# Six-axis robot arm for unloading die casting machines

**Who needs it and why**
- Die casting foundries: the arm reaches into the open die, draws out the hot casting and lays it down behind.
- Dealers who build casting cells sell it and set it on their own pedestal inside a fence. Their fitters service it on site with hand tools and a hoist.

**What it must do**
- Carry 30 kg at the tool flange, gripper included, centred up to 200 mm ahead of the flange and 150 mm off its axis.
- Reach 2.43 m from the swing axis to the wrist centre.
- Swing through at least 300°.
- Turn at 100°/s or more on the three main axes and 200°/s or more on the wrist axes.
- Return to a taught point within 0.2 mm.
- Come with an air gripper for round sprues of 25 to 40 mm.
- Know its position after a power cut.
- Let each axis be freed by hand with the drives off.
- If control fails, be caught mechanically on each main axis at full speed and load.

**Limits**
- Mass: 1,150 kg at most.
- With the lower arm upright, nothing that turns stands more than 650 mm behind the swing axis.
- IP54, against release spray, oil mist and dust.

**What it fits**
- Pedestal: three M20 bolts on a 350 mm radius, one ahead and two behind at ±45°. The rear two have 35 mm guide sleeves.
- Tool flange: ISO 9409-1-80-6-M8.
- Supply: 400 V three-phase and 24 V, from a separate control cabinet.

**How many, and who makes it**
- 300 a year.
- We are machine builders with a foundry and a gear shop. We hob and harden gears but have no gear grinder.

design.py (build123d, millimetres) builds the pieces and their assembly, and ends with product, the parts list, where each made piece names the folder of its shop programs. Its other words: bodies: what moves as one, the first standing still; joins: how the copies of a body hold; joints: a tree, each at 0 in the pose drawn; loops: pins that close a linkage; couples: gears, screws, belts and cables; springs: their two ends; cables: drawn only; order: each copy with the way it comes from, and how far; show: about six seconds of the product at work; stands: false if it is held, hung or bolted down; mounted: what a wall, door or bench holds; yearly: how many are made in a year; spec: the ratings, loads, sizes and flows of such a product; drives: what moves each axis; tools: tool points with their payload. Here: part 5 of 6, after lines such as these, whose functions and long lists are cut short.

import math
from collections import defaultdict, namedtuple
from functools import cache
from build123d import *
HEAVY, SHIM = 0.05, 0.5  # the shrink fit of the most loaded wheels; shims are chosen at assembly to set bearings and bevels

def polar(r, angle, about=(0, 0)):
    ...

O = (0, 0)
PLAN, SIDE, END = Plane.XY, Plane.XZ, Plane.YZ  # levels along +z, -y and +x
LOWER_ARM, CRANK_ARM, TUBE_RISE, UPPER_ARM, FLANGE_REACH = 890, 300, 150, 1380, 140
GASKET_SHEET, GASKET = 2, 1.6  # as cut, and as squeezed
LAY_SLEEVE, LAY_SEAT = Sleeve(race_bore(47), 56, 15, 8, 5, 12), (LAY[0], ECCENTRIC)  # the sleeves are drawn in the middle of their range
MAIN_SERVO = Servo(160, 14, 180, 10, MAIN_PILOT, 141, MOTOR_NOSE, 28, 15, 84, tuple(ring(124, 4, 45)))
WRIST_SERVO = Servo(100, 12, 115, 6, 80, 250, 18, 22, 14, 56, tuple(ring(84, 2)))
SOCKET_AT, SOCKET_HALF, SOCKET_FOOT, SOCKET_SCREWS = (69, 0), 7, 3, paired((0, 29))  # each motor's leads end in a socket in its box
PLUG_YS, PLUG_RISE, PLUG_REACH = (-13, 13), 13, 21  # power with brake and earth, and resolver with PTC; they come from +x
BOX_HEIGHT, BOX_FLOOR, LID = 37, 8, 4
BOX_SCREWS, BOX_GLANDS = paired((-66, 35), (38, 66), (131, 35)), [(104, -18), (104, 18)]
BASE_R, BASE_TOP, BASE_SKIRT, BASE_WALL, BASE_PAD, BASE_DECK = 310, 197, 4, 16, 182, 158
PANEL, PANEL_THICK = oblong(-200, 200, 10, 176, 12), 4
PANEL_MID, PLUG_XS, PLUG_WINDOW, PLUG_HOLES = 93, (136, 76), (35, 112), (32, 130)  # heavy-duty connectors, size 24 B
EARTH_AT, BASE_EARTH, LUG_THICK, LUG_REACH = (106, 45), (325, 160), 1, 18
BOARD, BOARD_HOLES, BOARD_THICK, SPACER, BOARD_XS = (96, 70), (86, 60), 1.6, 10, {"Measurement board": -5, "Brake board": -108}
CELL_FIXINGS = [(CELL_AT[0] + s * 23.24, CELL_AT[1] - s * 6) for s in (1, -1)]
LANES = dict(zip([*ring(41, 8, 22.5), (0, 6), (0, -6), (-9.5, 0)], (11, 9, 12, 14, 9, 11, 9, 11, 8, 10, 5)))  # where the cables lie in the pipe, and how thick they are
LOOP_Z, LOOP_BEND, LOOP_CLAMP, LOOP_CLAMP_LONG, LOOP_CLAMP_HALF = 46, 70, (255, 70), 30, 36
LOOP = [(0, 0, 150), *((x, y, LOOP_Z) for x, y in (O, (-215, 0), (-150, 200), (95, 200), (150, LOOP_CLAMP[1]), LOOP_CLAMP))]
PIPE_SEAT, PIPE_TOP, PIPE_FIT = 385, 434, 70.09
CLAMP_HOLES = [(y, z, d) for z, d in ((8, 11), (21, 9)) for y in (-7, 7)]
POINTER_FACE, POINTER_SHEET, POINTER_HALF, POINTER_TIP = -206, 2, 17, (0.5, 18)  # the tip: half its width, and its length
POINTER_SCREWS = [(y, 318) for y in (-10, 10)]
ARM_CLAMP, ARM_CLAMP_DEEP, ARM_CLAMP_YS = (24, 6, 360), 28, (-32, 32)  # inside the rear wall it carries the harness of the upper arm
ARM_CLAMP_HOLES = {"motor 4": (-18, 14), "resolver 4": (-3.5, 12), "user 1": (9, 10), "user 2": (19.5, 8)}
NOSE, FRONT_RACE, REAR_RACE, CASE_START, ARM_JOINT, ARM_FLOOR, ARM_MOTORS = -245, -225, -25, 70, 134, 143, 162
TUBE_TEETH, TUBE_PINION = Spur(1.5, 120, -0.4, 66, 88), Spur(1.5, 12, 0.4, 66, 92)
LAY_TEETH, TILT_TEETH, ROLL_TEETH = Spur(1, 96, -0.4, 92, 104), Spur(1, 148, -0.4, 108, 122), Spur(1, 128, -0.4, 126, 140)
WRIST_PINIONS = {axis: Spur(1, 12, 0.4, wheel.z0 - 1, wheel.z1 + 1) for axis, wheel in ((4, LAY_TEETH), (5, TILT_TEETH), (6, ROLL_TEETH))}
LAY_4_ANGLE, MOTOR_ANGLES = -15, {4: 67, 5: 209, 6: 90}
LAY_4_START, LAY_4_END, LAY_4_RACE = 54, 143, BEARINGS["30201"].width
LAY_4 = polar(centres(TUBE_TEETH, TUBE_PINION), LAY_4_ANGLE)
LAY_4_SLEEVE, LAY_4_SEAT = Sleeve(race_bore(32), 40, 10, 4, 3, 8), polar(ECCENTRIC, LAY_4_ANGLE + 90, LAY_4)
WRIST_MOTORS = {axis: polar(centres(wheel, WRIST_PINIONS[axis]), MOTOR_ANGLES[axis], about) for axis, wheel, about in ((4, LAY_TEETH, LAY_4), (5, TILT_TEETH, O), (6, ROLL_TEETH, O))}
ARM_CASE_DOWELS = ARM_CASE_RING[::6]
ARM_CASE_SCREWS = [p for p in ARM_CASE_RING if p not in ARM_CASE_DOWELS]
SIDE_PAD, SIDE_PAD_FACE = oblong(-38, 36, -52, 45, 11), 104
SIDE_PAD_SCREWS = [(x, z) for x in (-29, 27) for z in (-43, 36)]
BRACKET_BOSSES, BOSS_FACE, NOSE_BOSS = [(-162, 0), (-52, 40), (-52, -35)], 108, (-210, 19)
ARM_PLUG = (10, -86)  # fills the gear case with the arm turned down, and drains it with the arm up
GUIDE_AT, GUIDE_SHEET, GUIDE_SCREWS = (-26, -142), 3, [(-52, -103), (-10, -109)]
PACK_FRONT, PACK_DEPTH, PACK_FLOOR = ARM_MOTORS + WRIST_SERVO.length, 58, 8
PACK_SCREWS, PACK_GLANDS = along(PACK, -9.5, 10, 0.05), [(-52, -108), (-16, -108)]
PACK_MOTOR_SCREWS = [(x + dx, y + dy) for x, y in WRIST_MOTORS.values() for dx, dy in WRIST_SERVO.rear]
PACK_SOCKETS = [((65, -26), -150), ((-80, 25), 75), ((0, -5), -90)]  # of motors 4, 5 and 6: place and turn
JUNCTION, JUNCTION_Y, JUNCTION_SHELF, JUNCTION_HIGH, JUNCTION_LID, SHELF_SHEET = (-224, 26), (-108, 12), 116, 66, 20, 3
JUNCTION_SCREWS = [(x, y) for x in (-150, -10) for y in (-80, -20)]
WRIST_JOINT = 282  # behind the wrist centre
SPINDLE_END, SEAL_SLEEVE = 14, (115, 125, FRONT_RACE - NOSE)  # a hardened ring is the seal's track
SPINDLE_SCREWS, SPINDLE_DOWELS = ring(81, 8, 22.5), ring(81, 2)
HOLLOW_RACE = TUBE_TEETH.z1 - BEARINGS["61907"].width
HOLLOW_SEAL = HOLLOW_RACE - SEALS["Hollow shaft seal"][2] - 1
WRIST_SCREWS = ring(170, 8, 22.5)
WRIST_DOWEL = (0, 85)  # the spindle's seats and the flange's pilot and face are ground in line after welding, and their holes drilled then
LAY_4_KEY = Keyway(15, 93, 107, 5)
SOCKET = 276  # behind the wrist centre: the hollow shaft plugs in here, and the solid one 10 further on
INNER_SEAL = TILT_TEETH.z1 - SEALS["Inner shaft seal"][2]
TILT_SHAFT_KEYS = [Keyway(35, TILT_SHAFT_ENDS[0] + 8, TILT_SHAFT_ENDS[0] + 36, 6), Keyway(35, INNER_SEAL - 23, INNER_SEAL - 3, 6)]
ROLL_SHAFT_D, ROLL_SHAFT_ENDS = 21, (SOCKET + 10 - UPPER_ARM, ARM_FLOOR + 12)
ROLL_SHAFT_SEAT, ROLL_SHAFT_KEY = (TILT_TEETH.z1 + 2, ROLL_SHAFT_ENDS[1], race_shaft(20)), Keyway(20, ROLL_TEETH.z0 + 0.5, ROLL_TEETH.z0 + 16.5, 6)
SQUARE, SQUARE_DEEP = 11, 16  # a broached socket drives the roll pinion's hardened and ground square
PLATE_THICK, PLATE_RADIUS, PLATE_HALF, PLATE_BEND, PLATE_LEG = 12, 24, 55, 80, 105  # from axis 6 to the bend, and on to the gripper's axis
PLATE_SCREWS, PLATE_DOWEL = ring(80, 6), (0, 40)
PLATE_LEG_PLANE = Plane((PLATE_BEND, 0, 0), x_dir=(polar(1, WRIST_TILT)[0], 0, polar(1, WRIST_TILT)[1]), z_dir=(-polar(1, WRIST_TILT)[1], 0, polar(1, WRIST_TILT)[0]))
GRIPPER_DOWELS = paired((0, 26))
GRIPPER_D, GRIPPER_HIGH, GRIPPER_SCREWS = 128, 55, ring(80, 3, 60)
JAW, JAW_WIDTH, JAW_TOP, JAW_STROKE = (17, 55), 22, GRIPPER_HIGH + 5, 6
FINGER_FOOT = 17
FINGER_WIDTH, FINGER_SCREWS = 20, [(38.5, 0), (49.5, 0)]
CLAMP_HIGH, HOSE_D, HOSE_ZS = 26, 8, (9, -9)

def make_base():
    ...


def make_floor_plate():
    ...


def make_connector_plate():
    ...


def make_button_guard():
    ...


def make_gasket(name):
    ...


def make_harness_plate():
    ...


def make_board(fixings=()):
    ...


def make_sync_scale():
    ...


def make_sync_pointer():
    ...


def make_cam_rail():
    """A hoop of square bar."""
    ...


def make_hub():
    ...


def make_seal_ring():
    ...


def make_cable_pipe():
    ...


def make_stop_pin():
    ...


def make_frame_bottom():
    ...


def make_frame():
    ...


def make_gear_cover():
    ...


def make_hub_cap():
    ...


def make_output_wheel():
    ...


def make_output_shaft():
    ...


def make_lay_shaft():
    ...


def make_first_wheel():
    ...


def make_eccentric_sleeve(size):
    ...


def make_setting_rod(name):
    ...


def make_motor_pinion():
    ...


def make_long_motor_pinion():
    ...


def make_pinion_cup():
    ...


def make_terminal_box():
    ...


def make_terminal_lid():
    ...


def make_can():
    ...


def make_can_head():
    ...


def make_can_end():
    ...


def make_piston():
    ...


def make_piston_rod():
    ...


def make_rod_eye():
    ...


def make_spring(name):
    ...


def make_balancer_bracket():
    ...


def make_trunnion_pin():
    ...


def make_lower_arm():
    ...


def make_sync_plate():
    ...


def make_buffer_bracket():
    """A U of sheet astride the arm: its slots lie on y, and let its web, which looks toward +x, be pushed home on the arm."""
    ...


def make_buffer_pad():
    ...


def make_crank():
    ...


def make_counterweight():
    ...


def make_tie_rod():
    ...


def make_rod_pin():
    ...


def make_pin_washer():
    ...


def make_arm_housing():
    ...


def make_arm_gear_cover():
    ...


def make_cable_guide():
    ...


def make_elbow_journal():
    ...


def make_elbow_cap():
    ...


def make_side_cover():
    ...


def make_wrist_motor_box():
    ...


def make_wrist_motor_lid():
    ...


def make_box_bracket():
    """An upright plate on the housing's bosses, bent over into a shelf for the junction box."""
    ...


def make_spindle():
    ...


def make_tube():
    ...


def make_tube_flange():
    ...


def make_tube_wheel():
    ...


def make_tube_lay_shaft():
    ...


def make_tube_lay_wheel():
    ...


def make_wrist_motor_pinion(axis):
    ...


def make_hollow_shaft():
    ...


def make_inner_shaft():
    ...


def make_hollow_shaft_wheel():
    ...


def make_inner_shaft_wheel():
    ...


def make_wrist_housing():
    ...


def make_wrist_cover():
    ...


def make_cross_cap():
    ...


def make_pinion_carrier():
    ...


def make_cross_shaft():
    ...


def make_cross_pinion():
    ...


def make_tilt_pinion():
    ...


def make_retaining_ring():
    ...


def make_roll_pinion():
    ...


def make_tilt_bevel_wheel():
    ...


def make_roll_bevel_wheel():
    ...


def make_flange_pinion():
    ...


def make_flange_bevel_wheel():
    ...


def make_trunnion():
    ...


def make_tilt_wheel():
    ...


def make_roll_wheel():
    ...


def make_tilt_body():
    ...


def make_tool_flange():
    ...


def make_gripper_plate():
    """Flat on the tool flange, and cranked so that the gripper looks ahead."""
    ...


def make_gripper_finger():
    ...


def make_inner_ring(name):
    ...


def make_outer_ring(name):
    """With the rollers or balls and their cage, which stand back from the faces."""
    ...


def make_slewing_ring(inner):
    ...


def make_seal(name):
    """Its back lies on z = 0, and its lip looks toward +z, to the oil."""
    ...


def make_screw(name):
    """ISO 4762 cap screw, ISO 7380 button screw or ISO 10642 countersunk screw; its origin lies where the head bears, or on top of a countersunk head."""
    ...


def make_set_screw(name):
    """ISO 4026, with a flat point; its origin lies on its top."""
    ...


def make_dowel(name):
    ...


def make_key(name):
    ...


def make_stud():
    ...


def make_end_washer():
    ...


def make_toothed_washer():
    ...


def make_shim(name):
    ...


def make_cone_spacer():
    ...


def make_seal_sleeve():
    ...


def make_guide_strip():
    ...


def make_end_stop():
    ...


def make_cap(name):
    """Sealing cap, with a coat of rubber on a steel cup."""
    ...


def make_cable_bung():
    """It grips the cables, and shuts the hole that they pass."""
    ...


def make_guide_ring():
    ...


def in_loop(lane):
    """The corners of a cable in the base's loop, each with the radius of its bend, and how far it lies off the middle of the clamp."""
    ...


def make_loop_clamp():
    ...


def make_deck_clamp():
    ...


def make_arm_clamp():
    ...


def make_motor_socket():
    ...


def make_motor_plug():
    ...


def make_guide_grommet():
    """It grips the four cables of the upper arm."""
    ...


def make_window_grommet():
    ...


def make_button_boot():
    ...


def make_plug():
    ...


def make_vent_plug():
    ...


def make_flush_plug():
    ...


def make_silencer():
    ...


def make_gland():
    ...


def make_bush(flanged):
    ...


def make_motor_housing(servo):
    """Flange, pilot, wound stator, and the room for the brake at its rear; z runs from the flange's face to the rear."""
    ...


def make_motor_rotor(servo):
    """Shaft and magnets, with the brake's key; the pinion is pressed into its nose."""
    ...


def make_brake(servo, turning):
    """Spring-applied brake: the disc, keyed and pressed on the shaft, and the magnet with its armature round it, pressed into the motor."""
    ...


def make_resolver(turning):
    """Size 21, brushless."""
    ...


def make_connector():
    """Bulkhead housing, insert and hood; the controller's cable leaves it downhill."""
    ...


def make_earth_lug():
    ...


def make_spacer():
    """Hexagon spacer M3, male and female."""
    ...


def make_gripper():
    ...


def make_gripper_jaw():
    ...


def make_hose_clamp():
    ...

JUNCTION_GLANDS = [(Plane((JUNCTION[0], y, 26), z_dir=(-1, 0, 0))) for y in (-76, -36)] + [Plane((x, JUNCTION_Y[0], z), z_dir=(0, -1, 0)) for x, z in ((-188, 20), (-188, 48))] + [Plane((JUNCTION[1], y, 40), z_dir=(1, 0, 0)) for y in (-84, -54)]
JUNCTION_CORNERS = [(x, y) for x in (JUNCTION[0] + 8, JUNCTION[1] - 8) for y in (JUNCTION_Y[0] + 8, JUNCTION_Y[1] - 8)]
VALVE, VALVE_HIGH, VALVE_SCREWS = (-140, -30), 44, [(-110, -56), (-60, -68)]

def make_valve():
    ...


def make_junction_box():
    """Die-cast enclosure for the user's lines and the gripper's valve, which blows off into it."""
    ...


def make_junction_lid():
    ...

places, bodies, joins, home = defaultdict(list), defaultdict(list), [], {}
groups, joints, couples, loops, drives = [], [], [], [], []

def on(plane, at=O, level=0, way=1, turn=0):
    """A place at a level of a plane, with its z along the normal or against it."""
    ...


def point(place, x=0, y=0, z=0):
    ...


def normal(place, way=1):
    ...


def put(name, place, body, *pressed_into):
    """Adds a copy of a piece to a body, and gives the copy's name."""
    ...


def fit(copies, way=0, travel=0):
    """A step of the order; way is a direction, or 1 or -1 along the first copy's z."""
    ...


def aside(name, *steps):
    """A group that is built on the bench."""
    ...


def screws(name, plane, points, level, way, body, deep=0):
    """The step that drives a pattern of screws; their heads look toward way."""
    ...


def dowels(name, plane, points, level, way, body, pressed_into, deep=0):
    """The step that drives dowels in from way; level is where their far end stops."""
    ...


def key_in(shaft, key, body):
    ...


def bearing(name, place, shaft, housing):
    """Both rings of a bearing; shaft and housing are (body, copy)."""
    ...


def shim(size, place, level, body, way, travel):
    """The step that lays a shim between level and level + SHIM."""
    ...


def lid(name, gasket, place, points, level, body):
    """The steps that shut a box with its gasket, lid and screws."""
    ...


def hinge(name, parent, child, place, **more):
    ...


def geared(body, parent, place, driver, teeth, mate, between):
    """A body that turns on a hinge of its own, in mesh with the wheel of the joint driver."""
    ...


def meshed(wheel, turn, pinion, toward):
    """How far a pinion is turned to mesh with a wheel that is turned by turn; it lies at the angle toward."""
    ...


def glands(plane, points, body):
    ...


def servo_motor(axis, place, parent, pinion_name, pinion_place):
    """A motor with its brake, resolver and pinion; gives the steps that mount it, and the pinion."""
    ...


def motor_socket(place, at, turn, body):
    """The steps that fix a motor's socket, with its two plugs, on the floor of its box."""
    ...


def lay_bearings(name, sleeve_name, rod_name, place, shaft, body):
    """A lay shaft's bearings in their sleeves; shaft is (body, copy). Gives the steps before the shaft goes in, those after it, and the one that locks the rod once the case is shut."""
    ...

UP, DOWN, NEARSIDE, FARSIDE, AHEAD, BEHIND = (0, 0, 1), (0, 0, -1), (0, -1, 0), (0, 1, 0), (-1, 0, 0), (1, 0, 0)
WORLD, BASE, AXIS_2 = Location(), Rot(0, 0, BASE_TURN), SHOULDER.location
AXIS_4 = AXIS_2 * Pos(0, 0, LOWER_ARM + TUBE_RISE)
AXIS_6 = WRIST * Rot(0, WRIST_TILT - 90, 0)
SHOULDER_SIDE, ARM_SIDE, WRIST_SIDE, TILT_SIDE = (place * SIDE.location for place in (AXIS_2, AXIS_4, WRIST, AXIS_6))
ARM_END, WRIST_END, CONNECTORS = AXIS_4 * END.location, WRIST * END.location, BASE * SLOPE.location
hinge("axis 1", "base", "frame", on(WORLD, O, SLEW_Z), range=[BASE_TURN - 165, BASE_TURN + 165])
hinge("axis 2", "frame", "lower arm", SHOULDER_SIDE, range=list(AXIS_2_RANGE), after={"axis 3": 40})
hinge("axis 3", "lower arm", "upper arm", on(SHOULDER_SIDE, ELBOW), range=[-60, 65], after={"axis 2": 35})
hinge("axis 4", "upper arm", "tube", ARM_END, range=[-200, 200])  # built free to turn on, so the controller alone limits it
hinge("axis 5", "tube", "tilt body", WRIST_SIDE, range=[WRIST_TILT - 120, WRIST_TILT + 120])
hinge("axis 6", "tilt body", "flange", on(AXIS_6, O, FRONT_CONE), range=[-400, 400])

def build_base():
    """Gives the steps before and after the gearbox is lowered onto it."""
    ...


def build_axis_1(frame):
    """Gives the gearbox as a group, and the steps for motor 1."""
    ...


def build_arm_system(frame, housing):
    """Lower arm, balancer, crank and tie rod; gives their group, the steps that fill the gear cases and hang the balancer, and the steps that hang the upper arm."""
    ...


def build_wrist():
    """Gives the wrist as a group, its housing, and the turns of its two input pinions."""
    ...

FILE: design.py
def build_upper_arm(housing):
    """Gives the upper arm with its wrist as a group."""
    wrist, wrist_housing, turns = build_wrist()
    spindle, tube, flange = put("Spindle", ARM_END, "tube"), put("Tube", ARM_END, "tube"), put("Tube flange", WRIST_END, "tube")
    joins.extend([[tube, spindle, "weld"], [tube, flange, "weld"]])
    forearm = aside("tube", fit(tube), fit(spindle, 1, 20), fit(flange, -1, 20), fit(put("Seal sleeve", on(ARM_END, O, NOSE), "tube", spindle), 1, 280), fit(wrist, AHEAD, 70),
                    dowels("Dowel 8x28", WRIST_END, [WRIST_DOWEL], WRIST_JOINT - 11, 1, "tube", wrist_housing), screws("Screw M8x30", WRIST_END, WRIST_SCREWS, WRIST_JOINT + 18, 1, "tube"))
    wheel, cover = put("Tube wheel", ARM_END, "tube"), put("Arm gear cover", AXIS_4, "upper arm")
    front, rear = (bearing("32920", on(ARM_END, O, level), ("tube", spindle), ("upper arm", housing)) for level in (FRONT_RACE, REAR_RACE))

    lay_turn = meshed(TUBE_TEETH, 0, TUBE_PINION, LAY_4_ANGLE)
    place = on(ARM_END, LAY_4, turn=lay_turn)
    lay = put("Tube lay shaft", place, "lay shaft 4")
    wheels = {4: put("Tube lay wheel", place, "lay shaft 4", lay)}
    lay_unit = aside("lay shaft 4", fit(lay), key_in(lay, LAY_4_KEY, "lay shaft 4"), fit(wheels[4], 1, 70), shim("12x18", place, LAY_4_END - LAY_4_RACE - SHIM, "lay shaft 4", 1, 20))
    far_end, near_end, lock = lay_bearings("30201", "Small eccentric sleeve", "Small setting rod", on(ARM_END, LAY_4, turn=LAY_4_ANGLE), ("lay shaft 4", lay), "upper arm")
    geared("lay shaft 4", "upper arm", on(place, O, TUBE_PINION.z0), "axis 4", TUBE_PINION.teeth, TUBE_TEETH.teeth, [lay, wheel])

    shafts = {}
    for axis, name, pin_at in ((5, "Hollow shaft", (17.5, 0, SOCKET + 22 - UPPER_ARM)), (6, "Inner shaft", (SQUARE / 2, 0, ROLL_SHAFT_ENDS[0] + SQUARE_DEEP / 2))):
        body, place = f"shaft {axis}", on(ARM_END, turn=turns[axis])
        shafts[axis] = put(name, place, body)
        wheels[axis] = put(f"{name} wheel", place, body, shafts[axis])
        # Each shaft drives its pinion in the wrist by a key or a square, which lets it slide as the tube warms
        hinge(body, "upper arm", body, on(ARM_END, O, TUBE_TEETH.z1 if axis == 5 else ARM_FLOOR))
        loops.append({"between": [body, f"input pinion {axis}"], "at": point(place, *pin_at), "axis": normal(place)})
    hollow_race = bearing("61907", on(ARM_END, O, HOLLOW_RACE), ("shaft 5", shafts[5]), ("tube", wheel))
    # Each seal goes in after its shaft, so that only the short rear end passes its lip.
    hollow = [fit(aside("hollow shaft", fit(shafts[5]), key_in(shafts[5], TILT_SHAFT_KEYS[0], "shaft 5")), BEHIND, 1280), fit(put("Hollow shaft seal", on(ARM_END, O, HOLLOW_SEAL), "tube", wheel), 1, 70),
              fit(hollow_race, 1, 60), key_in(shafts[5], TILT_SHAFT_KEYS[1], "shaft 5"), fit(wheels[5], 1, 50)]
    inner = [fit(shafts[6], 1, 1280), fit(put("Inner shaft seal", on(ARM_END, O, INNER_SEAL), "shaft 5", shafts[5]), 1, 50), key_in(shafts[6], ROLL_SHAFT_KEY, "shaft 6"), fit(wheels[6], 1, 45)]
    guide = put("Cable guide", on(ARM_END, O, ARM_MOTORS), "upper arm")
    guided = [fit(guide, 1, 20), screws("Button screw M5x12", ARM_END, GUIDE_SCREWS, ARM_MOTORS + GUIDE_SHEET, 1, "upper arm"), fit(put("Guide grommet", on(home[guide], GUIDE_AT), "upper arm", guide), 1, 20)]
    closed = aside("arm gear cover", fit(cover), fit(bearing("6004", on(ARM_END, O, ARM_FLOOR), ("shaft 6", shafts[6]), ("upper arm", cover)), -1, 30),
                   fit(put("Oil plug", on(ARM_END, ARM_PLUG, ARM_MOTORS), "upper arm"), 1, 25))

    mounts = []
    for axis, teeth, turn, driver in ((4, LAY_TEETH, lay_turn, "lay shaft 4"), (5, TILT_TEETH, turns[5], "shaft 5"), (6, ROLL_TEETH, turns[6], "shaft 6")):
        face = on(ARM_END, WRIST_MOTORS[axis], ARM_MOTORS)
        mount, pinion = servo_motor(axis, face, "upper arm", f"Axis {axis} pinion", on(ARM_END, WRIST_MOTORS[axis], turn=meshed(teeth, turn, WRIST_PINIONS[axis], MOTOR_ANGLES[axis])))
        geared(f"rotor {axis}", "upper arm", face, driver, WRIST_PINIONS[axis].teeth, teeth.teeth, [pinion, wheels[axis]])
        mounts += mount
    pack, shelf = on(ARM_END, O, PACK_FRONT), on(AXIS_4, O, JUNCTION_SHELF)
    junction = aside("junction box", fit(put("Box bracket", AXIS_4, "upper arm")), fit(put("Junction box", shelf, "upper arm"), 1, 20), screws("Screw M5x10", shelf, JUNCTION_SCREWS, -SHELF_SHEET, -1, "upper arm"),
                     fit(put("Valve", on(shelf, O, 8), "upper arm"), 1, 70), screws("Screw M4x50", shelf, VALVE_SCREWS, 8 + VALVE_HIGH, 1, "upper arm"),
                     *(fit(put("Silencer" if k in (2, 3) else "Cable gland", shelf * plane.location, "upper arm"), 1, 20) for k, plane in enumerate(JUNCTION_GLANDS)),
                     fit(put("Junction box lid", on(shelf, O, JUNCTION_HIGH), "upper arm"), 1, 20), screws("Screw M5x25", shelf, JUNCTION_CORNERS, JUNCTION_HIGH + JUNCTION_LID - 5, 1, "upper arm"))
    return aside(
        "upper arm", fit(housing), fit(front, -1, 60), fit(put("Tube seal", on(ARM_END, O, NOSE + 2), "upper arm", housing), -1, 25),
        fit(forearm, AHEAD, 280), fit(rear, 1, 170), shim("100x120", ARM_END, REAR_RACE + 25, "tube", 1, 140), *far_end,
        dowels("Dowel 8x28", ARM_END, SPINDLE_DOWELS, SPINDLE_END - 15, 1, "tube", spindle, 120), fit(wheel, 1, 150),
        screws("Screw M8x70", ARM_END, SPINDLE_SCREWS, SPINDLE_END + 54, 1, "tube", 60), fit(lay_unit, BEHIND, 90), *hollow, *inner, *near_end,
        dowels("Dowel 8x20", ARM_END, ARM_CASE_DOWELS, ARM_JOINT - 10, 1, "upper arm", housing), fit(closed, BEHIND, 40), screws("Screw M8x35", ARM_END, ARM_CASE_SCREWS, ARM_MOTORS - 9, 1, "upper arm"),
        lock, *guided, *mounts, fit(put("Wrist motor box", pack, "upper arm"), 1, 40), screws("Screw M5x16", pack, PACK_MOTOR_SCREWS, PACK_FLOOR, 1, "upper arm", PACK_DEPTH), glands(pack, PACK_GLANDS, "upper arm"),
        *(step for socket in PACK_SOCKETS for step in motor_socket(pack, *socket, "upper arm")),
        *lid("Wrist motor lid", "Wrist motor gasket", pack, PACK_SCREWS, PACK_DEPTH, "upper arm"), *lid("Side cover", "Side gasket", ARM_SIDE, SIDE_PAD_SCREWS, SIDE_PAD_FACE, "upper arm"),
        fit(junction, NEARSIDE, 140), screws("Screw M8x16", ARM_SIDE, BRACKET_BOSSES, BOSS_FACE + SHELF_SHEET, 1, "upper arm"))


GRIPPER = on(AXIS_6, O, FLANGE_REACH) * on(PLATE_LEG_PLANE, (PLATE_LEG, 0), PLATE_THICK)


def build_gripper():
    face = on(AXIS_6, O, FLANGE_REACH)
    plate_copy, jaws = put("Gripper plate", face, "flange"), [on(GRIPPER, turn=120 * k) for k in range(3)]
    steps = [fit([put("Gripper", GRIPPER, "flange"), *(put("Gripper jaw", jaw, f"jaw {k + 1}") for k, jaw in enumerate(jaws))])]
    steps.append(dowels("Dowel 8x20", GRIPPER, GRIPPER_DOWELS[:1], 10, -1, "flange", steps[0]["put"][0]))  # this one enters the plate's slot
    for k, jaw in enumerate(jaws):
        name = f"jaw {k + 1}"
        steps += [fit(put("Gripper finger", on(jaw, O, JAW_TOP), name), 1, 20), screws("Screw M6x25", jaw, FINGER_SCREWS, JAW_TOP + FINGER_FOOT, 1, name, 60)]
        joints.append({"name": name, "type": "slide", "on": "flange", "moves": name, "at": point(jaw, sum(JAW) / 2, 0, GRIPPER_HIGH - 8), "axis": normal(jaw * END.location), "range": [-JAW_STROKE, JAW_STROKE]})
    return [fit(plate_copy, 1, 30), dowels("Dowel 8x20", face, [PLATE_DOWEL], -9, 1, "flange", plate_copy), screws("Screw M8x25", face, PLATE_SCREWS, PLATE_THICK, 1, "flange"),
            dowels("Dowel 8x20", GRIPPER, GRIPPER_DOWELS[1:], -10, 1, "flange", plate_copy), fit(aside("gripper", *steps), normal(GRIPPER), 30), screws("Screw M8x25", GRIPPER, GRIPPER_SCREWS, -PLATE_THICK, -1, "flange")]


def build_robot():
    before, after = build_base()
    frame, housing = put("Frame", WORLD, "frame"), put("Arm housing", AXIS_4, "upper arm")
    gearbox, motor_1, box_1 = build_axis_1(frame)
    arm_system, cases, elbow = build_arm_system(frame, housing)
    upper_arm, gripper = build_upper_arm(housing), build_gripper()
    pointer = [fit(put("Sync pointer", WORLD, "frame"), AHEAD, 20), screws("Button screw M5x12", END, POINTER_SCREWS, POINTER_FACE - POINTER_SHEET, -1, "frame")]
    return [before[0], *groups, *before[1:], fit(gearbox, UP, 80), *after, *pointer, *motor_1, *box_1, fit(arm_system, (0.6, 0, 0.8), 500), *cases, fit(upper_arm, UP, 160), *elbow, *gripper]


order = build_robot()

# ---------------------------------------------------------------- the harness
# Rails, all from the controller's cabinet, which holds their fuses, and whose stop chain opens the motor contactors and drops the brakes:
#   drives 1 to 3: 400 V three-phase, 9 A rated and 27 A peak each; connector 1, one 11 mm cable (4 x 2.5 mm2, brake pair) to each terminal box
#   drives 4 to 6: 400 V three-phase, 3 A rated and 6 A peak each; connector 1, one 14 mm cable (12 x 1 mm2, three brake pairs) to the wrist motor box
#   brakes: 24 V, 4 A, through a contact of each of the stop chain's two contactors in series; connector 1, brake board, and on through the motor cables. The coils return
#     to an earthed 0 V, so a core that chafes blows the fuse and lets the brakes shut
#   brake release: 24 V, 1 A, from a supply of its own behind a key switch, which the stop chain leaves alone; connector 1 to the six guarded buttons, each straight to its coil
#   measuring: 24 V, 0.3 A, and the serial link; connector 2, measurement board, which pulses the resolvers from its cell and counts their turns while the supply is off
#   resolvers and PTCs: 1.5 V, 10 kHz, 75 mA in all, from the measurement board; one 9 mm cable to each terminal box, and one of 12 mm to the wrist motor box
#   user's lines: 24 V, 2 A, and air at 8 bar; connector 2 to the valve in the junction box, two hoses from it to the gripper, and out by two silencers
#   earth: from connector 1 to screws of their own on the connector plate, the base and the lower arm, and by a core of each motor cable to the motors' housings, so that no bearing carries it
# Each motor and resolver cable ends in a keyed plug in its motor's box.


def cable(d, *runs, finish="black rubber"):
    """A cable along corners, with the widest bends that the straights allow; runs are (body, corners), and a corner's fourth number is the radius of its bend."""
    corners = [(body, Vector(*p[:3]), p[3] if len(p) > 3 else 30 * d) for body, points in runs for p in points]
    legs = [b[1] - a[1] for a, b in zip(corners, corners[1:])]
    slopes = [0, *(math.tan(math.radians(a.get_angle(b)) / 2) for a, b in zip(legs, legs[1:])), 0]
    radii = [leg.length / max(a + b, 1e-6) for leg, a, b in zip(legs, slopes, slopes[1:])]
    reach = [0, *(slope * min(a, b, corner[2]) for slope, a, b, corner in zip(slopes[1:], radii, radii[1:], corners[1:])), 0]
    through = []
    for k, leg in enumerate(legs):
        way = leg.normalized()
        for body, p in ((corners[k][0], corners[k][1] + way * reach[k]), (corners[k + 1][0], corners[k + 1][1] - way * reach[k + 1])):
            if not through or math.dist(through[-1][1], p) > 0.9 * d:
                through.append([body, [round(v, 1) for v in p], [round(v, 3) for v in way]])
    through[-1][1] = [round(v, 1) for v in corners[-1][1]]
    return {"d": d, "finish": finish, "through": through}


PLUG_END, BOARD_END = GASKET + PANEL_THICK - 16, GASKET - SPACER - BOARD_THICK
BOXES, WRIST_BOX, SHELF = places["Terminal box"], places["Wrist motor box"][0], places["Junction box"][0]
BOARD_PLUGS, LINK_PLUG = [(x, -22) for x in (-30, -10, 10, 30)], (38, 20)  # on the measurement board, which lies on its back
EARTH, CLAMP_RUN = "green and yellow plastic", 20
# Service loops. Shoulder: between the bung and the arm's clamp the cables bow forward into the hollow foot: 765 long, where 675 are taut at +95 degrees.
# Elbow: between that clamp and the guide they make one turn of a helix, which feeds them through the window: 745 long, where 690 are taut at +65 degrees.
COIL_AT, COIL_R, COIL_ENDS, COIL_LEAVES = (-50, 0), 57, (ARM_CLAMP[2] + 55, 680), (0, -5, 757)  # on the lower arm
# The cables of motor 3 lie in the corner between deck and dome, where crank and counterweight pass over them even with their buffer squeezed
# Each cable: its lane; how far it runs straight from its plug, from the loop's clamp, up from the pipe and into its gland; its corners by link, and its hole in a clamp on the dome.
WAYS = {
    "motor 1": {"lane": 7, "ends": (35, 34, 80, 100), "base": [(332, 98, 35)], "dome": [(18, -97, 439)], "clamp": (0, 1), "frame": [(237, -58, 412), (136, -169, 474), (133, -306, 461), (189, -336, 437), (289, -319, 440)]},
    "resolver 1": {"lane": 6, "ends": (35, 36, 34, 85), "base": [(323, 20, 40)], "dome": [(8, -99, 465)], "clamp": (0, 3), "frame": [(149, -97, 459), (135, -181, 457), (134, -298, 449), (174, -315, 443), (280, -304, 454)]},
    "motor 2": {"lane": 5, "ends": (50, 23, 81, 72), "base": [(355, 115, 72)], "dome": [(2, -110, 437)], "clamp": (0, 0), "frame": [(133, -122, 450), (134, -196, 507), (135, -302, 499), (98, -311, 429)]},
    "resolver 2": {"lane": 4, "ends": (76, 50, 34, 59), "base": [(341, 78, 75)], "dome": [(-20, -110, 462)], "clamp": (0, 2), "frame": [(175, -118, 487), (135, -189, 484), (135, -292, 479)]},
    "motor 3": {"lane": 0, "ends": (35, 100, 70, 70), "base": [(390, 114, 86)], "dome": [(46, 66, 461), (61, 74, 438)], "clamp": (1, 1), "frame": [(195, 56, 428), (210, 59, 358), (131, 134, 357), (147, 179, 359)]},
    "resolver 3": {"lane": 1, "ends": (35, 26, 45, 61), "base": [(369, 8, 87)], "dome": [(38, 53, 460), (58, 60, 445)], "clamp": (1, 3), "frame": [(198, 76, 427), (185, 67, 366), (137, 131, 368), (121, 146, 403)]},
    "motor 4": {"lane": 3, "ends": (35, 33, 75, 70), "base": [(346, 96, 102)], "foot": [(-325, -12, 660), (-305, -12, 850)], "upper arm": [(40, -44, 1578)]},
    "resolver 4": {"lane": 2, "ends": (35, 26, 90, 70), "base": [(362, 34, 93)], "foot": [(-312, 3, 672), (-302, 3, 850)], "upper arm": [(40, -29, 1578)]},
    "user 1": {"lane": 9, "ends": (41, 21, 104, 70), "base": [(356, 75, 55)], "foot": [(-300, 15, 690), (-305, 15, 850)], "upper arm": [(22, -17, 1578), (22, 45, 1640), (4, 215, 1640), (-6, 230, 1860), (-36, 20, 1900)]},
    "user 2": {"lane": 8, "ends": (35, 24, 118, 60), "base": [(341, 61, 84)], "foot": [(-296, 26, 690), (-305, 26, 850)], "upper arm": [(7, -6, 1578), (4, 45, 1630), (-14, 215, 1630), (-24, 245, 1870), (-60, 40, 1890)]},
    "earth 1": {"lane": 10, "ends": (35, 55, 88, 30), "base": [(378, 56, 46)], "foot": [(-170, -2, 600), (-280, -28, 680), (-280, -28, 820), (-175, 16, 908)]},
    "hose 1": {"upper arm": [(-600, -40, 1860), (-690, 75, 1790)], "tube": [(-880, 85, 1745), (-1040, 25, 1805), (-1224, -121, 1780)], "wrist": [(-1600, -126, 1775), (-1720, -125, 1700)], "flange": [(-1840, -70, 1660), (-1820, -30, 1850)]},
    "hose 2": {"upper arm": [(-570, 10, 1840), (-640, 85, 1775)], "tube": [(-880, 90, 1725), (-1070, 30, 1805), (-1223, -119, 1762)], "wrist": [(-1600, -126, 1711), (-1720, -125, 1685)], "flange": [(-1830, -40, 1660), (-1800, 20, 1840)]},
}


def from_base(start, way):
    """From a plug (x, y, level) on the connector plate through the clamp, round the loop, and up the pipe."""
    (drop, straight, rise), lane = way["ends"][:3], list(LANES)[way["lane"]]
    bends, spot = in_loop(lane)
    clamp = [Vector(*LOOP_CLAMP, LOOP_Z) + spot + Vector(x, 0, 0) for x in (straight, LOOP_CLAMP_LONG / 2 + 1)]
    loop = [*(point(BASE, *p) for p in (*way["base"], *clamp)), *((*point(BASE, *p), r) for p, r in bends[::-1]), point(BASE, *lane, LOOP[0][2]), point(BASE, *lane, BASE_PAD)]
    return (("base", [point(CONNECTORS, *start), point(CONNECTORS, *start[:2], start[2] - drop), *loop]), ("frame", [(*lane, PIPE_TOP - 30), (*lane, PIPE_TOP + 3), (*lane, PIPE_TOP + rise)]))


def through_gland(place, at, reach, inside=BOX_FLOOR + 1):
    return [point(place, *at, -reach), point(place, *at, -20), point(place, *at, inside)]


def into_lug(k, reach):
    return [point(places["Earth lug"][k], 0, y, 2.8) for y in (LUG_REACH + reach, LUG_REACH)]


def board_plug(k):
    return BOARD_XS["Measurement board"] + BOARD_PLUGS[k][0], PANEL_MID - BOARD_PLUGS[k][1], BOARD_END


def coil(offset):
    """The corners of a cable in the elbow's loop, where the four lie side by side, and on to the window."""
    start, end = ARM_CLAMP[1] + offset, math.tau * COIL_R + COIL_LEAVES[1] + offset
    skew = offset * math.tan(math.atan2(end - start, COIL_ENDS[1] - COIL_ENDS[0]) / 2)
    turn = [(*polar(COIL_R, math.degrees((start + (end - start) * k / 8) / COIL_R), COIL_AT), COIL_ENDS[0] - skew + (COIL_ENDS[1] - COIL_ENDS[0]) * k / 8) for k in range(9)]
    return [point(AXIS_2, *p) for p in (*turn, Vector(COIL_LEAVES) + Vector(0, offset))]


def harness_cable(name):
    kind, number = name.split()
    way, k = WAYS[name], int(number) - 1
    if kind == "hose":
        gland, clamp = SHELF * JUNCTION_GLANDS[k].location, [point(places["Hose clamp"][0], x, HOSE_ZS[k], CLAMP_HIGH / 2) for x in (60, 18, -18, -60)]
        return cable(HOSE_D, ("upper arm", [*(point(gland, z=z) for z in (JUNCTION[0] - VALVE[0], -8, 22, 80)), *way["upper arm"]]), ("tube", [*way["tube"], *clamp, *way["wrist"]]),
                     ("flange", [*way["flange"], *(point(GRIPPER, *polar(GRIPPER_D / 2 + out, 198 - 36 * k), 30) for out in (45, 0))]))
    d, reach = list(LANES.values())[way["lane"]], way["ends"][3]
    start = {"motor": (PLUG_XS[0], PANEL_MID - 14 + 18 * k, PLUG_END), "user": (PLUG_XS[1], PANEL_MID + 20 * k, PLUG_END), "resolver": board_plug(k), "earth": (PLUG_XS[0] - 11, PANEL_MID - 5, PLUG_END)}[kind]
    if kind == "earth":
        return cable(d, *from_base(start, way), ("lower arm", [*way["foot"], *into_lug(2, reach)]), finish=EARTH)
    if "clamp" in way:
        clamp, (y, z, _) = places["Deck clamp"][way["clamp"][0]], CLAMP_HOLES[way["clamp"][1]]
        return cable(d, *from_base(start, way), ("frame", [*way["dome"], *(point(clamp, x, y, z) for x in (-CLAMP_RUN, CLAMP_RUN)), *way["frame"], *through_gland(BOXES[k], BOX_GLANDS[kind == "resolver"], reach)]))
    gland = (on(SHELF * JUNCTION_GLANDS[4 + k].location, way=-1), O) if kind == "user" else (WRIST_BOX, PACK_GLANDS[kind == "resolver"])
    offset = ARM_CLAMP_HOLES[name][0]
    clamp = [point(places["Arm clamp"][0], -ARM_CLAMP_DEEP / 2, offset, z) for z in (-75, -13, 16)]
    guide = [point(places["Guide grommet"][0], offset, 0, z) for z in (-42, -5, GUIDE_SHEET + 6)]
    return cable(d, *from_base(start, way), ("lower arm", [*way["foot"], *clamp, *coil(offset)]),
                 ("upper arm", [*guide, *way["upper arm"], *through_gland(*gland, reach, JUNCTION[1] - VALVE[1] if kind == "user" else BOX_FLOOR + 1)]))


def lead(d, place, body, start, end, level, finish="grey plastic"):
    """A short lead that rises from start, runs across at that level, and comes down on end."""
    return cable(d, (body, [point(place, *p) for p in (start, (*start[:2], level), (*end[:2], level), end)]), finish=finish)


LEADS = [(4, PLUG_YS[0] - 2, "grey plastic"), (3, PLUG_YS[1], "grey plastic"), (3, PLUG_YS[0] + 2.5, EARTH)]  # power, resolver and earth in a motor's box: diameter, place in the plug, finish


def main_leads(box):
    """From the glands to the plugs, and from the socket to the motor and to the side of its resolver."""
    leads, level, (x, _) = [], BOX_FLOOR + PLUG_RISE, SOCKET_AT
    for k, (d, y, finish) in enumerate(LEADS):
        inward = [(50, y, level), (34, y, 10), (22.5, y, 10)] if k == 1 else [(44, y, level), (44, y, 0)]
        for corners in ([(x + PLUG_REACH, y, level), (BOX_GLANDS[0][0], y, level), (BOX_GLANDS[0][0], y, BOX_FLOOR)], [(x - SOCKET_HALF, y, level), *inward]):
            leads.append(cable(d, ("frame", [point(box, *p) for p in corners]), finish=finish))
    return leads


def wrist_leads(socket, glands, ends):
    """The same across the wrist motor box, under its lid."""
    leads = []
    for k, ((d, y, finish), gland, end) in enumerate(zip(LEADS, glands, ends)):
        level = PACK_DEPTH - 3 - 4 * k
        for x, out, far in ((PLUG_REACH, 14, (*gland, BOX_FLOOR + 1)), (-SOCKET_HALF, -14, end)):
            rise = [point(socket, *p) for p in ((x, y, PLUG_RISE), (x + out, y, PLUG_RISE), (x + out, y, level - BOX_FLOOR))]
            leads.append(cable(d, ("upper arm", [*rise, point(WRIST_BOX, *far[:2], level), point(WRIST_BOX, *far)]), finish=finish))
    return leads


cables = [*(harness_cable(name) for name in WAYS), *(wire for box in BOXES for wire in main_leads(box))]
for k, ((x, y), socket) in enumerate(zip(WRIST_MOTORS.values(), places["Motor socket"][3:])):
    cables += wrist_leads(socket, [*(polar(3.5, 120 * k, at) for at in PACK_GLANDS), polar(4.5, 120 * k + 60, PACK_GLANDS[0])], [(x, y - 37, 0), (x, y + 21, 15), (x + 6, y - 37, 0)])
cables += [lead(6, CONNECTORS, "base", (PLUG_XS[0], PANEL_MID - 36, PLUG_END), (BOARD_XS["Brake board"], PANEL_MID - 28, BOARD_END), -48),
           lead(6, CONNECTORS, "base", (PLUG_XS[1], PANEL_MID - 24, PLUG_END), (BOARD_XS["Measurement board"] + LINK_PLUG[0], PANEL_MID - LINK_PLUG[1], BOARD_END), -40)]
earth = [point(CONNECTORS, *p) for p in ((PLUG_XS[0] - 11, EARTH_AT[1], PLUG_END), (PLUG_XS[0] - 11, EARTH_AT[1], -32), (EARTH_AT[0], 90, -32))]
cables += [cable(3.4, ("base", [*earth, *into_lug(0, 27)]), finish=EARTH),
           cable(3.4, ("base", [*(point(CONNECTORS, PLUG_XS[0] + 11, PANEL_MID + 13, PLUG_END - drop) for drop in (0, 40)), *into_lug(1, 22)]), finish=EARTH)]

if __name__ == "__main__":
    assembly = Compound(children=[
        places["Base"][0] * make_base(),  # Base-1
        *[place * make_cam_rail() for place in places["Cam rail"]],  # Cam rail
        places["Sync scale"][0] * make_sync_scale(),  # Sync scale-1
        places["Connector plate"][0] * make_connector_plate(),  # Connector plate-1
        *[place * make_connector() for place in places["Connector"]],  # Connector
        *[place * make_button_boot() for place in places["Button boot"]],  # Button boot
        *[place * make_earth_lug() for place in places["Earth lug"]],  # Earth lug
        *[place * make_toothed_washer() for place in places["Toothed washer"]],  # Toothed washer
        places["Harness plate"][0] * make_harness_plate(),  # Harness plate-1
        places["Cable bung"][0] * make_cable_bung(),  # Cable bung-1
        *[place * make_spacer() for place in places["Spacer"]],  # Spacer
        places["Measurement board"][0] * make_board(CELL_FIXINGS),  # Measurement board-1
        places["Brake board"][0] * make_board(),  # Brake board-1
        places["Connector gasket"][0] * make_gasket("Connector gasket"),  # Connector gasket-1
        places["Floor plate"][0] * make_floor_plate(),  # Floor plate-1
        places["Frame"][0] * make_frame(),  # Frame-1
        places["Arm housing"][0] * make_arm_housing(),  # Arm housing-1
        places["Frame bottom"][0] * make_frame_bottom(),  # Frame bottom-1
        places["Hub"][0] * make_hub(),  # Hub-1
        *[place * make_output_wheel() for place in places["Output wheel"]],  # Output wheel
        *[place * make_lay_shaft() for place in places["Lay shaft"]],  # Lay shaft
        *[place * make_first_wheel() for place in places["First wheel"]],  # First wheel
        *[place * make_motor_housing(MAIN_SERVO) for place in places["Main motor"]],  # Main motor
        *[place * make_motor_rotor(MAIN_SERVO) for place in places["Main motor rotor"]],  # Main motor rotor
        *[place * make_brake(MAIN_SERVO, turning=False) for place in places["Main brake"]],  # Main brake
        *[place * make_brake(MAIN_SERVO, turning=True) for place in places["Main brake disc"]],  # Main brake disc
        *[place * make_resolver(turning=False) for place in places["Resolver stator"]],  # Resolver stator
        *[place * make_resolver(turning=True) for place in places["Resolver rotor"]],  # Resolver rotor
        places["Long motor pinion"][0] * make_long_motor_pinion(),  # Long motor pinion-1
        places["Pinion cup"][0] * make_pinion_cup(),  # Pinion cup-1
        *[place * make_terminal_box() for place in places["Terminal box"]],  # Terminal box
        *[place * make_gland() for place in places["Cable gland"]],  # Cable gland
        *[place * make_gasket("Terminal gasket") for place in places["Terminal gasket"]],  # Terminal gasket
        *[place * make_terminal_lid() for place in places["Terminal lid"]],  # Terminal lid
        places["Slewing bearing inner"][0] * make_slewing_ring(inner=True),  # Slewing bearing inner-1
        places["Slewing bearing outer"][0] * make_slewing_ring(inner=False),  # Slewing bearing outer-1
        places["Seal ring"][0] * make_seal_ring(),  # Seal ring-1
        places["Turntable seal"][0] * make_seal("Turntable seal"),  # Turntable seal-1
        *[place * make_plug() for place in places["Oil plug"]],  # Oil plug
        places["Stop pin"][0] * make_stop_pin(),  # Stop pin-1
        places["Cable pipe"][0] * make_cable_pipe(),  # Cable pipe-1
        places["Pipe seal"][0] * make_seal("Pipe seal"),  # Pipe seal-1
        places["Lower arm"][0] * make_lower_arm(),  # Lower arm-1
        places["Crank"][0] * make_crank(),  # Crank-1
        places["Tie rod"][0] * make_tie_rod(),  # Tie rod-1
        *[place * make_rod_pin() for place in places["Rod pin"]],  # Rod pin
        *[place * make_seal("Inner rod seal") for place in places["Inner rod seal"]],  # Inner rod seal
        *[place * make_pin_washer() for place in places["Pin washer"]],  # Pin washer
        *[place * make_seal("Rod seal") for place in places["Rod seal"]],  # Rod seal
        places["Counterweight"][0] * make_counterweight(),  # Counterweight-1
        places["Can head"][0] * make_can_head(),  # Can head-1
        places["Can"][0] * make_can(),  # Can-1
        places["Can end"][0] * make_can_end(),  # Can end-1
        places["Piston rod"][0] * make_piston_rod(),  # Piston rod-1
        places["Piston"][0] * make_piston(),  # Piston-1
        places["Rod eye"][0] * make_rod_eye(),  # Rod eye-1
        places["Rod bush"][0] * make_bush(flanged=False),  # Rod bush-1
        places["Outer spring"][0] * make_spring("Outer spring"),  # Outer spring-1
        places["Inner spring"][0] * make_spring("Inner spring"),  # Inner spring-1
        places["Stud"][0] * make_stud(),  # Stud-1
        *[place * make_bush(flanged=True) for place in places["Trunnion bush"]],  # Trunnion bush
        *[place * make_balancer_bracket() for place in places["Balancer bracket"]],  # Balancer bracket
        *[place * make_trunnion_pin() for place in places["Trunnion pin"]],  # Trunnion pin
        places["Window grommet"][0] * make_window_grommet(),  # Window grommet-1
        *[place * make_elbow_journal() for place in places["Elbow journal"]],  # Elbow journal
        *[place * make_seal("Elbow seal") for place in places["Elbow seal"]],  # Elbow seal
        *[place * make_elbow_cap() for place in places["Elbow cap"]],  # Elbow cap
        *[place * make_buffer_bracket() for place in places["Buffer bracket"]],  # Buffer bracket
        *[place * make_buffer_pad() for place in places["Buffer pad"]],  # Buffer pad
        *[place * make_output_shaft() for place in places["Output shaft"]],  # Output shaft
        *[place * make_gear_cover() for place in places["Gear cover"]],  # Gear cover
        *[place * make_motor_pinion() for place in places["Motor pinion"]],  # Motor pinion
        *[place * make_seal("Shoulder seal") for place in places["Shoulder seal"]],  # Shoulder seal
        *[place * make_cap("Shaft cap") for place in places["Shaft cap"]],  # Shaft cap
        *[place * make_hub_cap() for place in places["Hub cap"]],  # Hub cap
        places["Wrist housing"][0] * make_wrist_housing(),  # Wrist housing-1
        places["Tilt body"][0] * make_tilt_body(),  # Tilt body-1
        places["Tool flange"][0] * make_tool_flange(),  # Tool flange-1
        places["Flange bevel wheel"][0] * make_flange_bevel_wheel(),  # Flange bevel wheel-1
        *[place * make_seal("Wrist seal") for place in places["Wrist seal"]],  # Wrist seal
        *[place * make_end_washer() for place in places["End washer"]],  # End washer
        places["End cap"][0] * make_cap("End cap"),  # End cap-1
        *[place * make_trunnion() for place in places["Trunnion"]],  # Trunnion
        places["Flange pinion"][0] * make_flange_pinion(),  # Flange pinion-1
        places["Tilt wheel"][0] * make_tilt_wheel(),  # Tilt wheel-1
        places["Roll wheel"][0] * make_roll_wheel(),  # Roll wheel-1
        places["Core plug"][0] * make_cap("Core plug"),  # Core plug-1
        *[place * make_cross_shaft() for place in places["Cross shaft"]],  # Cross shaft
        *[place * make_cross_pinion() for place in places["Cross pinion"]],  # Cross pinion
        places["Tilt bevel wheel"][0] * make_tilt_bevel_wheel(),  # Tilt bevel wheel-1
        places["Tilt pinion"][0] * make_tilt_pinion(),  # Tilt pinion-1
        *[place * make_seal("Tilt seal") for place in places["Tilt seal"]],  # Tilt seal
        places["Hose clamp"][0] * make_hose_clamp(),  # Hose clamp-1
        *[place * make_cross_cap() for place in places["Cross cap"]],  # Cross cap
        *[place * make_wrist_cover() for place in places["Wrist cover"]],  # Wrist cover
        *[place * make_flush_plug() for place in places["Flush plug"]],  # Flush plug
        places["Roll bevel wheel"][0] * make_roll_bevel_wheel(),  # Roll bevel wheel-1
        places["Roll pinion"][0] * make_roll_pinion(),  # Roll pinion-1
        places["Pinion carrier"][0] * make_pinion_carrier(),  # Pinion carrier-1
        places["Retaining ring"][0] * make_retaining_ring(),  # Retaining ring-1
        places["Spindle"][0] * make_spindle(),  # Spindle-1
        places["Tube"][0] * make_tube(),  # Tube-1
        places["Tube flange"][0] * make_tube_flange(),  # Tube flange-1
        places["Tube wheel"][0] * make_tube_wheel(),  # Tube wheel-1
        places["Arm gear cover"][0] * make_arm_gear_cover(),  # Arm gear cover-1
        places["Tube lay shaft"][0] * make_tube_lay_shaft(),  # Tube lay shaft-1
        places["Tube lay wheel"][0] * make_tube_lay_wheel(),  # Tube lay wheel-1
        places["Hollow shaft"][0] * make_hollow_shaft(),  # Hollow shaft-1
        places["Hollow shaft wheel"][0] * make_hollow_shaft_wheel(),  # Hollow shaft wheel-1
        places["Inner shaft"][0] * make_inner_shaft(),  # Inner shaft-1
        places["Inner shaft wheel"][0] * make_inner_shaft_wheel(),  # Inner shaft wheel-1
        *[place * make_motor_housing(WRIST_SERVO) for place in places["Wrist motor"]],  # Wrist motor
        *[place * make_motor_rotor(WRIST_SERVO) for place in places["Wrist motor rotor"]],  # Wrist motor rotor
        *[place * make_brake(WRIST_SERVO, turning=False) for place in places["Wrist brake"]],  # Wrist brake
        *[place * make_brake(WRIST_SERVO, turning=True) for place in places["Wrist brake disc"]],  # Wrist brake disc
        places["Axis 4 pinion"][0] * make_wrist_motor_pinion(4),  # Axis 4 pinion-1
        places["Axis 5 pinion"][0] * make_wrist_motor_pinion(5),  # Axis 5 pinion-1
        places["Axis 6 pinion"][0] * make_wrist_motor_pinion(6),  # Axis 6 pinion-1
        places["Box bracket"][0] * make_box_bracket(),  # Box bracket-1
        places["Junction box"][0] * make_junction_box(),  # Junction box-1
        places["Valve"][0] * make_valve(),  # Valve-1
        *[place * make_silencer() for place in places["Silencer"]],  # Silencer
        places["Junction box lid"][0] * make_junction_lid(),  # Junction box lid-1
        places["Tube seal"][0] * make_seal("Tube seal"),  # Tube seal-1
        places["Wrist motor box"][0] * make_wrist_motor_box(),  # Wrist motor box-1
        places["Wrist motor gasket"][0] * make_gasket("Wrist motor gasket"),  # Wrist motor gasket-1
        places["Wrist motor lid"][0] * make_wrist_motor_lid(),  # Wrist motor lid-1
        places["Side gasket"][0] * make_gasket("Side gasket"),  # Side gasket-1
        places["Side cover"][0] * make_side_cover(),  # Side cover-1
        places["Gripper plate"][0] * make_gripper_plate(),  # Gripper plate-1
        places["Gripper"][0] * make_gripper(),  # Gripper-1
        *[place * make_gripper_jaw() for place in places["Gripper jaw"]],  # Gripper jaw
        *[place * make_gripper_finger() for place in places["Gripper finger"]],  # Gripper finger
        places["Sync pointer"][0] * make_sync_pointer(),  # Sync pointer-1
        places["Guide ring"][0] * make_guide_ring(),  # Guide ring-1
        places["Loop clamp"][0] * make_loop_clamp(),  # Loop clamp-1
        *[place * make_eccentric_sleeve(LAY_SLEEVE) for place in places["Eccentric sleeve"]],  # Eccentric sleeve
        *[place * make_motor_socket() for place in places["Motor socket"]],  # Motor socket
        *[place * make_motor_plug() for place in places["Motor plug"]],  # Motor plug
        *[place * make_end_stop() for place in places["End stop"]],  # End stop
        places["Crank stop"][0] * make_end_stop(),  # Crank stop-1
        *[place * make_deck_clamp() for place in places["Deck clamp"]],  # Deck clamp
        places["Guide strip"][0] * make_guide_strip(),  # Guide strip-1
        places["Rod wiper"][0] * make_seal("Rod wiper"),  # Rod wiper-1
        places["Can cap"][0] * make_cap("Can cap"),  # Can cap-1
        places["Arm clamp"][0] * make_arm_clamp(),  # Arm clamp-1
        places["Sync plate"][0] * make_sync_plate(),  # Sync plate-1
        *[place * make_vent_plug() for place in places["Vent plug"]],  # Vent plug
        places["Cone spacer"][0] * make_cone_spacer(),  # Cone spacer-1
        places["Seal sleeve"][0] * make_seal_sleeve(),  # Seal sleeve-1
        *[place * make_eccentric_sleeve(LAY_4_SLEEVE) for place in places["Small eccentric sleeve"]],  # Small eccentric sleeve
        *[place * make_setting_rod("Setting rod") for place in places["Setting rod"]],  # Setting rod
        places["Long setting rod"][0] * make_setting_rod("Long setting rod"),  # Long setting rod-1
        places["Small setting rod"][0] * make_setting_rod("Small setting rod"),  # Small setting rod-1
        *[place * make_cap("Lay cap") for place in places["Lay cap"]],  # Lay cap
        places["Hollow shaft seal"][0] * make_seal("Hollow shaft seal"),  # Hollow shaft seal-1
        places["Inner shaft seal"][0] * make_seal("Inner shaft seal"),  # Inner shaft seal-1
        places["Roll pinion seal"][0] * make_seal("Roll pinion seal"),  # Roll pinion seal-1
        places["Button guard"][0] * make_button_guard(),  # Button guard-1
        places["Cable guide"][0] * make_cable_guide(),  # Cable guide-1
        places["Guide grommet"][0] * make_guide_grommet(),  # Guide grommet-1
        *[place * make_inner_ring("22207") for place in places["Bearing 22207 inner"]],  # Bearing 22207 inner
        *[place * make_outer_ring("22207") for place in places["Bearing 22207 outer"]],  # Bearing 22207 outer
        *[place * make_inner_ring("30201") for place in places["Bearing 30201 inner"]],  # Bearing 30201 inner
        *[place * make_outer_ring("30201") for place in places["Bearing 30201 outer"]],  # Bearing 30201 outer
        *[place * make_inner_ring("30204") for place in places["Bearing 30204 inner"]],  # Bearing 30204 inner
        *[place * make_outer_ring("30204") for place in places["Bearing 30204 outer"]],  # Bearing 30204 outer
        *[place * make_inner_ring("30207") for place in places["Bearing 30207 inner"]],  # Bearing 30207 inner
        *[place * make_outer_ring("30207") for place in places["Bearing 30207 outer"]],  # Bearing 30207 outer
        *[place * make_inner_ring("32004") for place in places["Bearing 32004 inner"]],  # Bearing 32004 inner
        *[place * make_outer_ring("32004") for place in places["Bearing 32004 outer"]],  # Bearing 32004 outer
        *[place * make_inner_ring("32010") for place in places["Bearing 32010 inner"]],  # Bearing 32010 inner
        *[place * make_outer_ring("32010") for place in places["Bearing 32010 outer"]],  # Bearing 32010 outer
        *[place * make_inner_ring("32016") for place in places["Bearing 32016 inner"]],  # Bearing 32016 inner
        *[place * make_outer_ring("32016") for place in places["Bearing 32016 outer"]],  # Bearing 32016 outer
        *[place * make_inner_ring("32920") for place in places["Bearing 32920 inner"]],  # Bearing 32920 inner
        *[place * make_outer_ring("32920") for place in places["Bearing 32920 outer"]],  # Bearing 32920 outer
        *[place * make_inner_ring("32928") for place in places["Bearing 32928 inner"]],  # Bearing 32928 inner
        *[place * make_outer_ring("32928") for place in places["Bearing 32928 outer"]],  # Bearing 32928 outer
        places["Bearing 6002 inner"][0] * make_inner_ring("6002"),  # Bearing 6002 inner-1
        places["Bearing 6002 outer"][0] * make_outer_ring("6002"),  # Bearing 6002 outer-1
        places["Bearing 6004 inner"][0] * make_inner_ring("6004"),  # Bearing 6004 inner-1
        places["Bearing 6004 outer"][0] * make_outer_ring("6004"),  # Bearing 6004 outer-1
        places["Bearing 6010 inner"][0] * make_inner_ring("6010"),  # Bearing 6010 inner-1
        places["Bearing 6010 outer"][0] * make_outer_ring("6010"),  # Bearing 6010 outer-1
        places["Bearing 6020 inner"][0] * make_inner_ring("6020"),  # Bearing 6020 inner-1
        places["Bearing 6020 outer"][0] * make_outer_ring("6020"),  # Bearing 6020 outer-1

        *[place * make_inner_ring("61817") for place in places["Bearing 61817 inner"]],  # Bearing 61817 inner
        *[place * make_outer_ring("61817") for place in places["Bearing 61817 outer"]],  # Bearing 61817 outer
        places["Bearing 61907 inner"][0] * make_inner_ring("61907"),  # Bearing 61907 inner-1
        places["Bearing 61907 outer"][0] * make_outer_ring("61907"),  # Bearing 61907 outer-1
        places["Bearing 61910 inner"][0] * make_inner_ring("61910"),  # Bearing 61910 inner-1
        places["Bearing 61910 outer"][0] * make_outer_ring("61910"),  # Bearing 61910 outer-1
        *[place * make_inner_ring("6202") for place in places["Bearing 6202 inner"]],  # Bearing 6202 inner
        *[place * make_outer_ring("6202") for place in places["Bearing 6202 outer"]],  # Bearing 6202 outer
        places["Bearing 6205 inner"][0] * make_inner_ring("6205"),  # Bearing 6205 inner-1
        places["Bearing 6205 outer"][0] * make_outer_ring("6205"),  # Bearing 6205 outer-1
        *[place * make_inner_ring("HK2820") for place in places["Bearing HK2820 inner"]],  # Bearing HK2820 inner
        *[place * make_outer_ring("HK2820") for place in places["Bearing HK2820 outer"]],  # Bearing HK2820 outer
        places["Bearing NKI17 inner"][0] * make_inner_ring("NKI17"),  # Bearing NKI17 inner-1
        places["Bearing NKI17 outer"][0] * make_outer_ring("NKI17"),  # Bearing NKI17 outer-1
        *[place * make_screw("Button screw M5x12") for place in places["Button screw M5x12"]],  # Button screw M5x12
        *[place * make_screw("Button screw M6x10") for place in places["Button screw M6x10"]],  # Button screw M6x10
        *[place * make_screw("Countersunk screw M10x25") for place in places["Countersunk screw M10x25"]],  # Countersunk screw M10x25
        *[place * make_screw("Countersunk screw M4x12") for place in places["Countersunk screw M4x12"]],  # Countersunk screw M4x12
        *[place * make_screw("Countersunk screw M6x30") for place in places["Countersunk screw M6x30"]],  # Countersunk screw M6x30
        *[place * make_dowel("Dowel 10x30") for place in places["Dowel 10x30"]],  # Dowel 10x30
        *[place * make_dowel("Dowel 10x40") for place in places["Dowel 10x40"]],  # Dowel 10x40
        *[place * make_dowel("Dowel 12x40") for place in places["Dowel 12x40"]],  # Dowel 12x40
        *[place * make_dowel("Dowel 12x90") for place in places["Dowel 12x90"]],  # Dowel 12x90
        *[place * make_dowel("Dowel 8x20") for place in places["Dowel 8x20"]],  # Dowel 8x20
        *[place * make_dowel("Dowel 8x28") for place in places["Dowel 8x28"]],  # Dowel 8x28
        *[place * make_dowel("Dowel 8x50") for place in places["Dowel 8x50"]],  # Dowel 8x50
        places["Key 5x5x14"][0] * make_key("Key 5x5x14"),  # Key 5x5x14-1
        *[place * make_key("Key 6x6x12") for place in places["Key 6x6x12"]],  # Key 6x6x12
        *[place * make_key("Key 6x6x16") for place in places["Key 6x6x16"]],  # Key 6x6x16
        places["Key 6x6x18"][0] * make_key("Key 6x6x18"),  # Key 6x6x18-1
        *[place * make_key("Key 6x6x20") for place in places["Key 6x6x20"]],  # Key 6x6x20
        places["Key 6x6x28"][0] * make_key("Key 6x6x28"),  # Key 6x6x28-1
        *[place * make_screw("Screw M10x16") for place in places["Screw M10x16"]],  # Screw M10x16
        *[place * make_screw("Screw M10x30") for place in places["Screw M10x30"]],  # Screw M10x30
        *[place * make_screw("Screw M10x45") for place in places["Screw M10x45"]],  # Screw M10x45
        *[place * make_screw("Screw M12x100") for place in places["Screw M12x100"]],  # Screw M12x100
        *[place * make_screw("Screw M12x40") for place in places["Screw M12x40"]],  # Screw M12x40
        *[place * make_screw("Screw M12x60") for place in places["Screw M12x60"]],  # Screw M12x60
        *[place * make_screw("Screw M12x70") for place in places["Screw M12x70"]],  # Screw M12x70
        places["Screw M16x40"][0] * make_screw("Screw M16x40"),  # Screw M16x40-1
        *[place * make_screw("Screw M16x50") for place in places["Screw M16x50"]],  # Screw M16x50
        *[place * make_screw("Screw M3x6") for place in places["Screw M3x6"]],  # Screw M3x6
        *[place * make_screw("Screw M4x10") for place in places["Screw M4x10"]],  # Screw M4x10
        *[place * make_screw("Screw M4x50") for place in places["Screw M4x50"]],  # Screw M4x50
        places["Screw M4x6"][0] * make_screw("Screw M4x6"),  # Screw M4x6-1
        *[place * make_screw("Screw M4x8") for place in places["Screw M4x8"]],  # Screw M4x8
        *[place * make_screw("Screw M5x10") for place in places["Screw M5x10"]],  # Screw M5x10
        *[place * make_screw("Screw M5x16") for place in places["Screw M5x16"]],  # Screw M5x16
        *[place * make_screw("Screw M5x25") for place in places["Screw M5x25"]],  # Screw M5x25
        *[place * make_screw("Screw M5x40") for place in places["Screw M5x40"]],  # Screw M5x40
        *[place * make_screw("Screw M5x45") for place in places["Screw M5x45"]],  # Screw M5x45
        *[place * make_screw("Screw M6x12") for place in places["Screw M6x12"]],  # Screw M6x12
        *[place * make_screw("Screw M6x14") for place in places["Screw M6x14"]],  # Screw M6x14
        *[place * make_screw("Screw M6x16") for place in places["Screw M6x16"]],  # Screw M6x16
        *[place * make_screw("Screw M6x20") for place in places["Screw M6x20"]],  # Screw M6x20
        *[place * make_screw("Screw M6x25") for place in places["Screw M6x25"]],  # Screw M6x25
        *[place * make_screw("Screw M8x16") for place in places["Screw M8x16"]],  # Screw M8x16
        places["Screw M8x20"][0] * make_screw("Screw M8x20"),  # Screw M8x20-1
        *[place * make_screw("Screw M8x25") for place in places["Screw M8x25"]],  # Screw M8x25
        *[place * make_screw("Screw M8x30") for place in places["Screw M8x30"]],  # Screw M8x30
        *[place * make_screw("Screw M8x35") for place in places["Screw M8x35"]],  # Screw M8x35
        *[place * make_screw("Screw M8x50") for place in places["Screw M8x50"]],  # Screw M8x50
        *[place * make_screw("Screw M8x70") for place in places["Screw M8x70"]],  # Screw M8x70
        *[place * make_screw("Screw M8x80") for place in places["Screw M8x80"]],  # Screw M8x80
        *[place * make_set_screw("Set screw M12x10") for place in places["Set screw M12x10"]],  # Set screw M12x10
        places["Set screw M8x10"][0] * make_set_screw("Set screw M8x10"),  # Set screw M8x10-1
        places["Shim 100x120"][0] * make_shim("Shim 100x120"),  # Shim 100x120-1
        places["Shim 12x18"][0] * make_shim("Shim 12x18"),  # Shim 12x18-1
        places["Shim 15x21"][0] * make_shim("Shim 15x21"),  # Shim 15x21-1
        *[place * make_shim("Shim 20x28") for place in places["Shim 20x28"]],  # Shim 20x28
        places["Shim 25x35"][0] * make_shim("Shim 25x35"),  # Shim 25x35-1
        *[place * make_shim("Shim 28x35") for place in places["Shim 28x35"]],  # Shim 28x35
        *[place * make_shim("Shim 50x56") for place in places["Shim 50x56"]],  # Shim 50x56
        places["Shim 50x62"][0] * make_shim("Shim 50x62"),  # Shim 50x62-1
        *[place * make_shim("Shim 80x100") for place in places["Shim 80x100"]],  # Shim 80x100
    ])
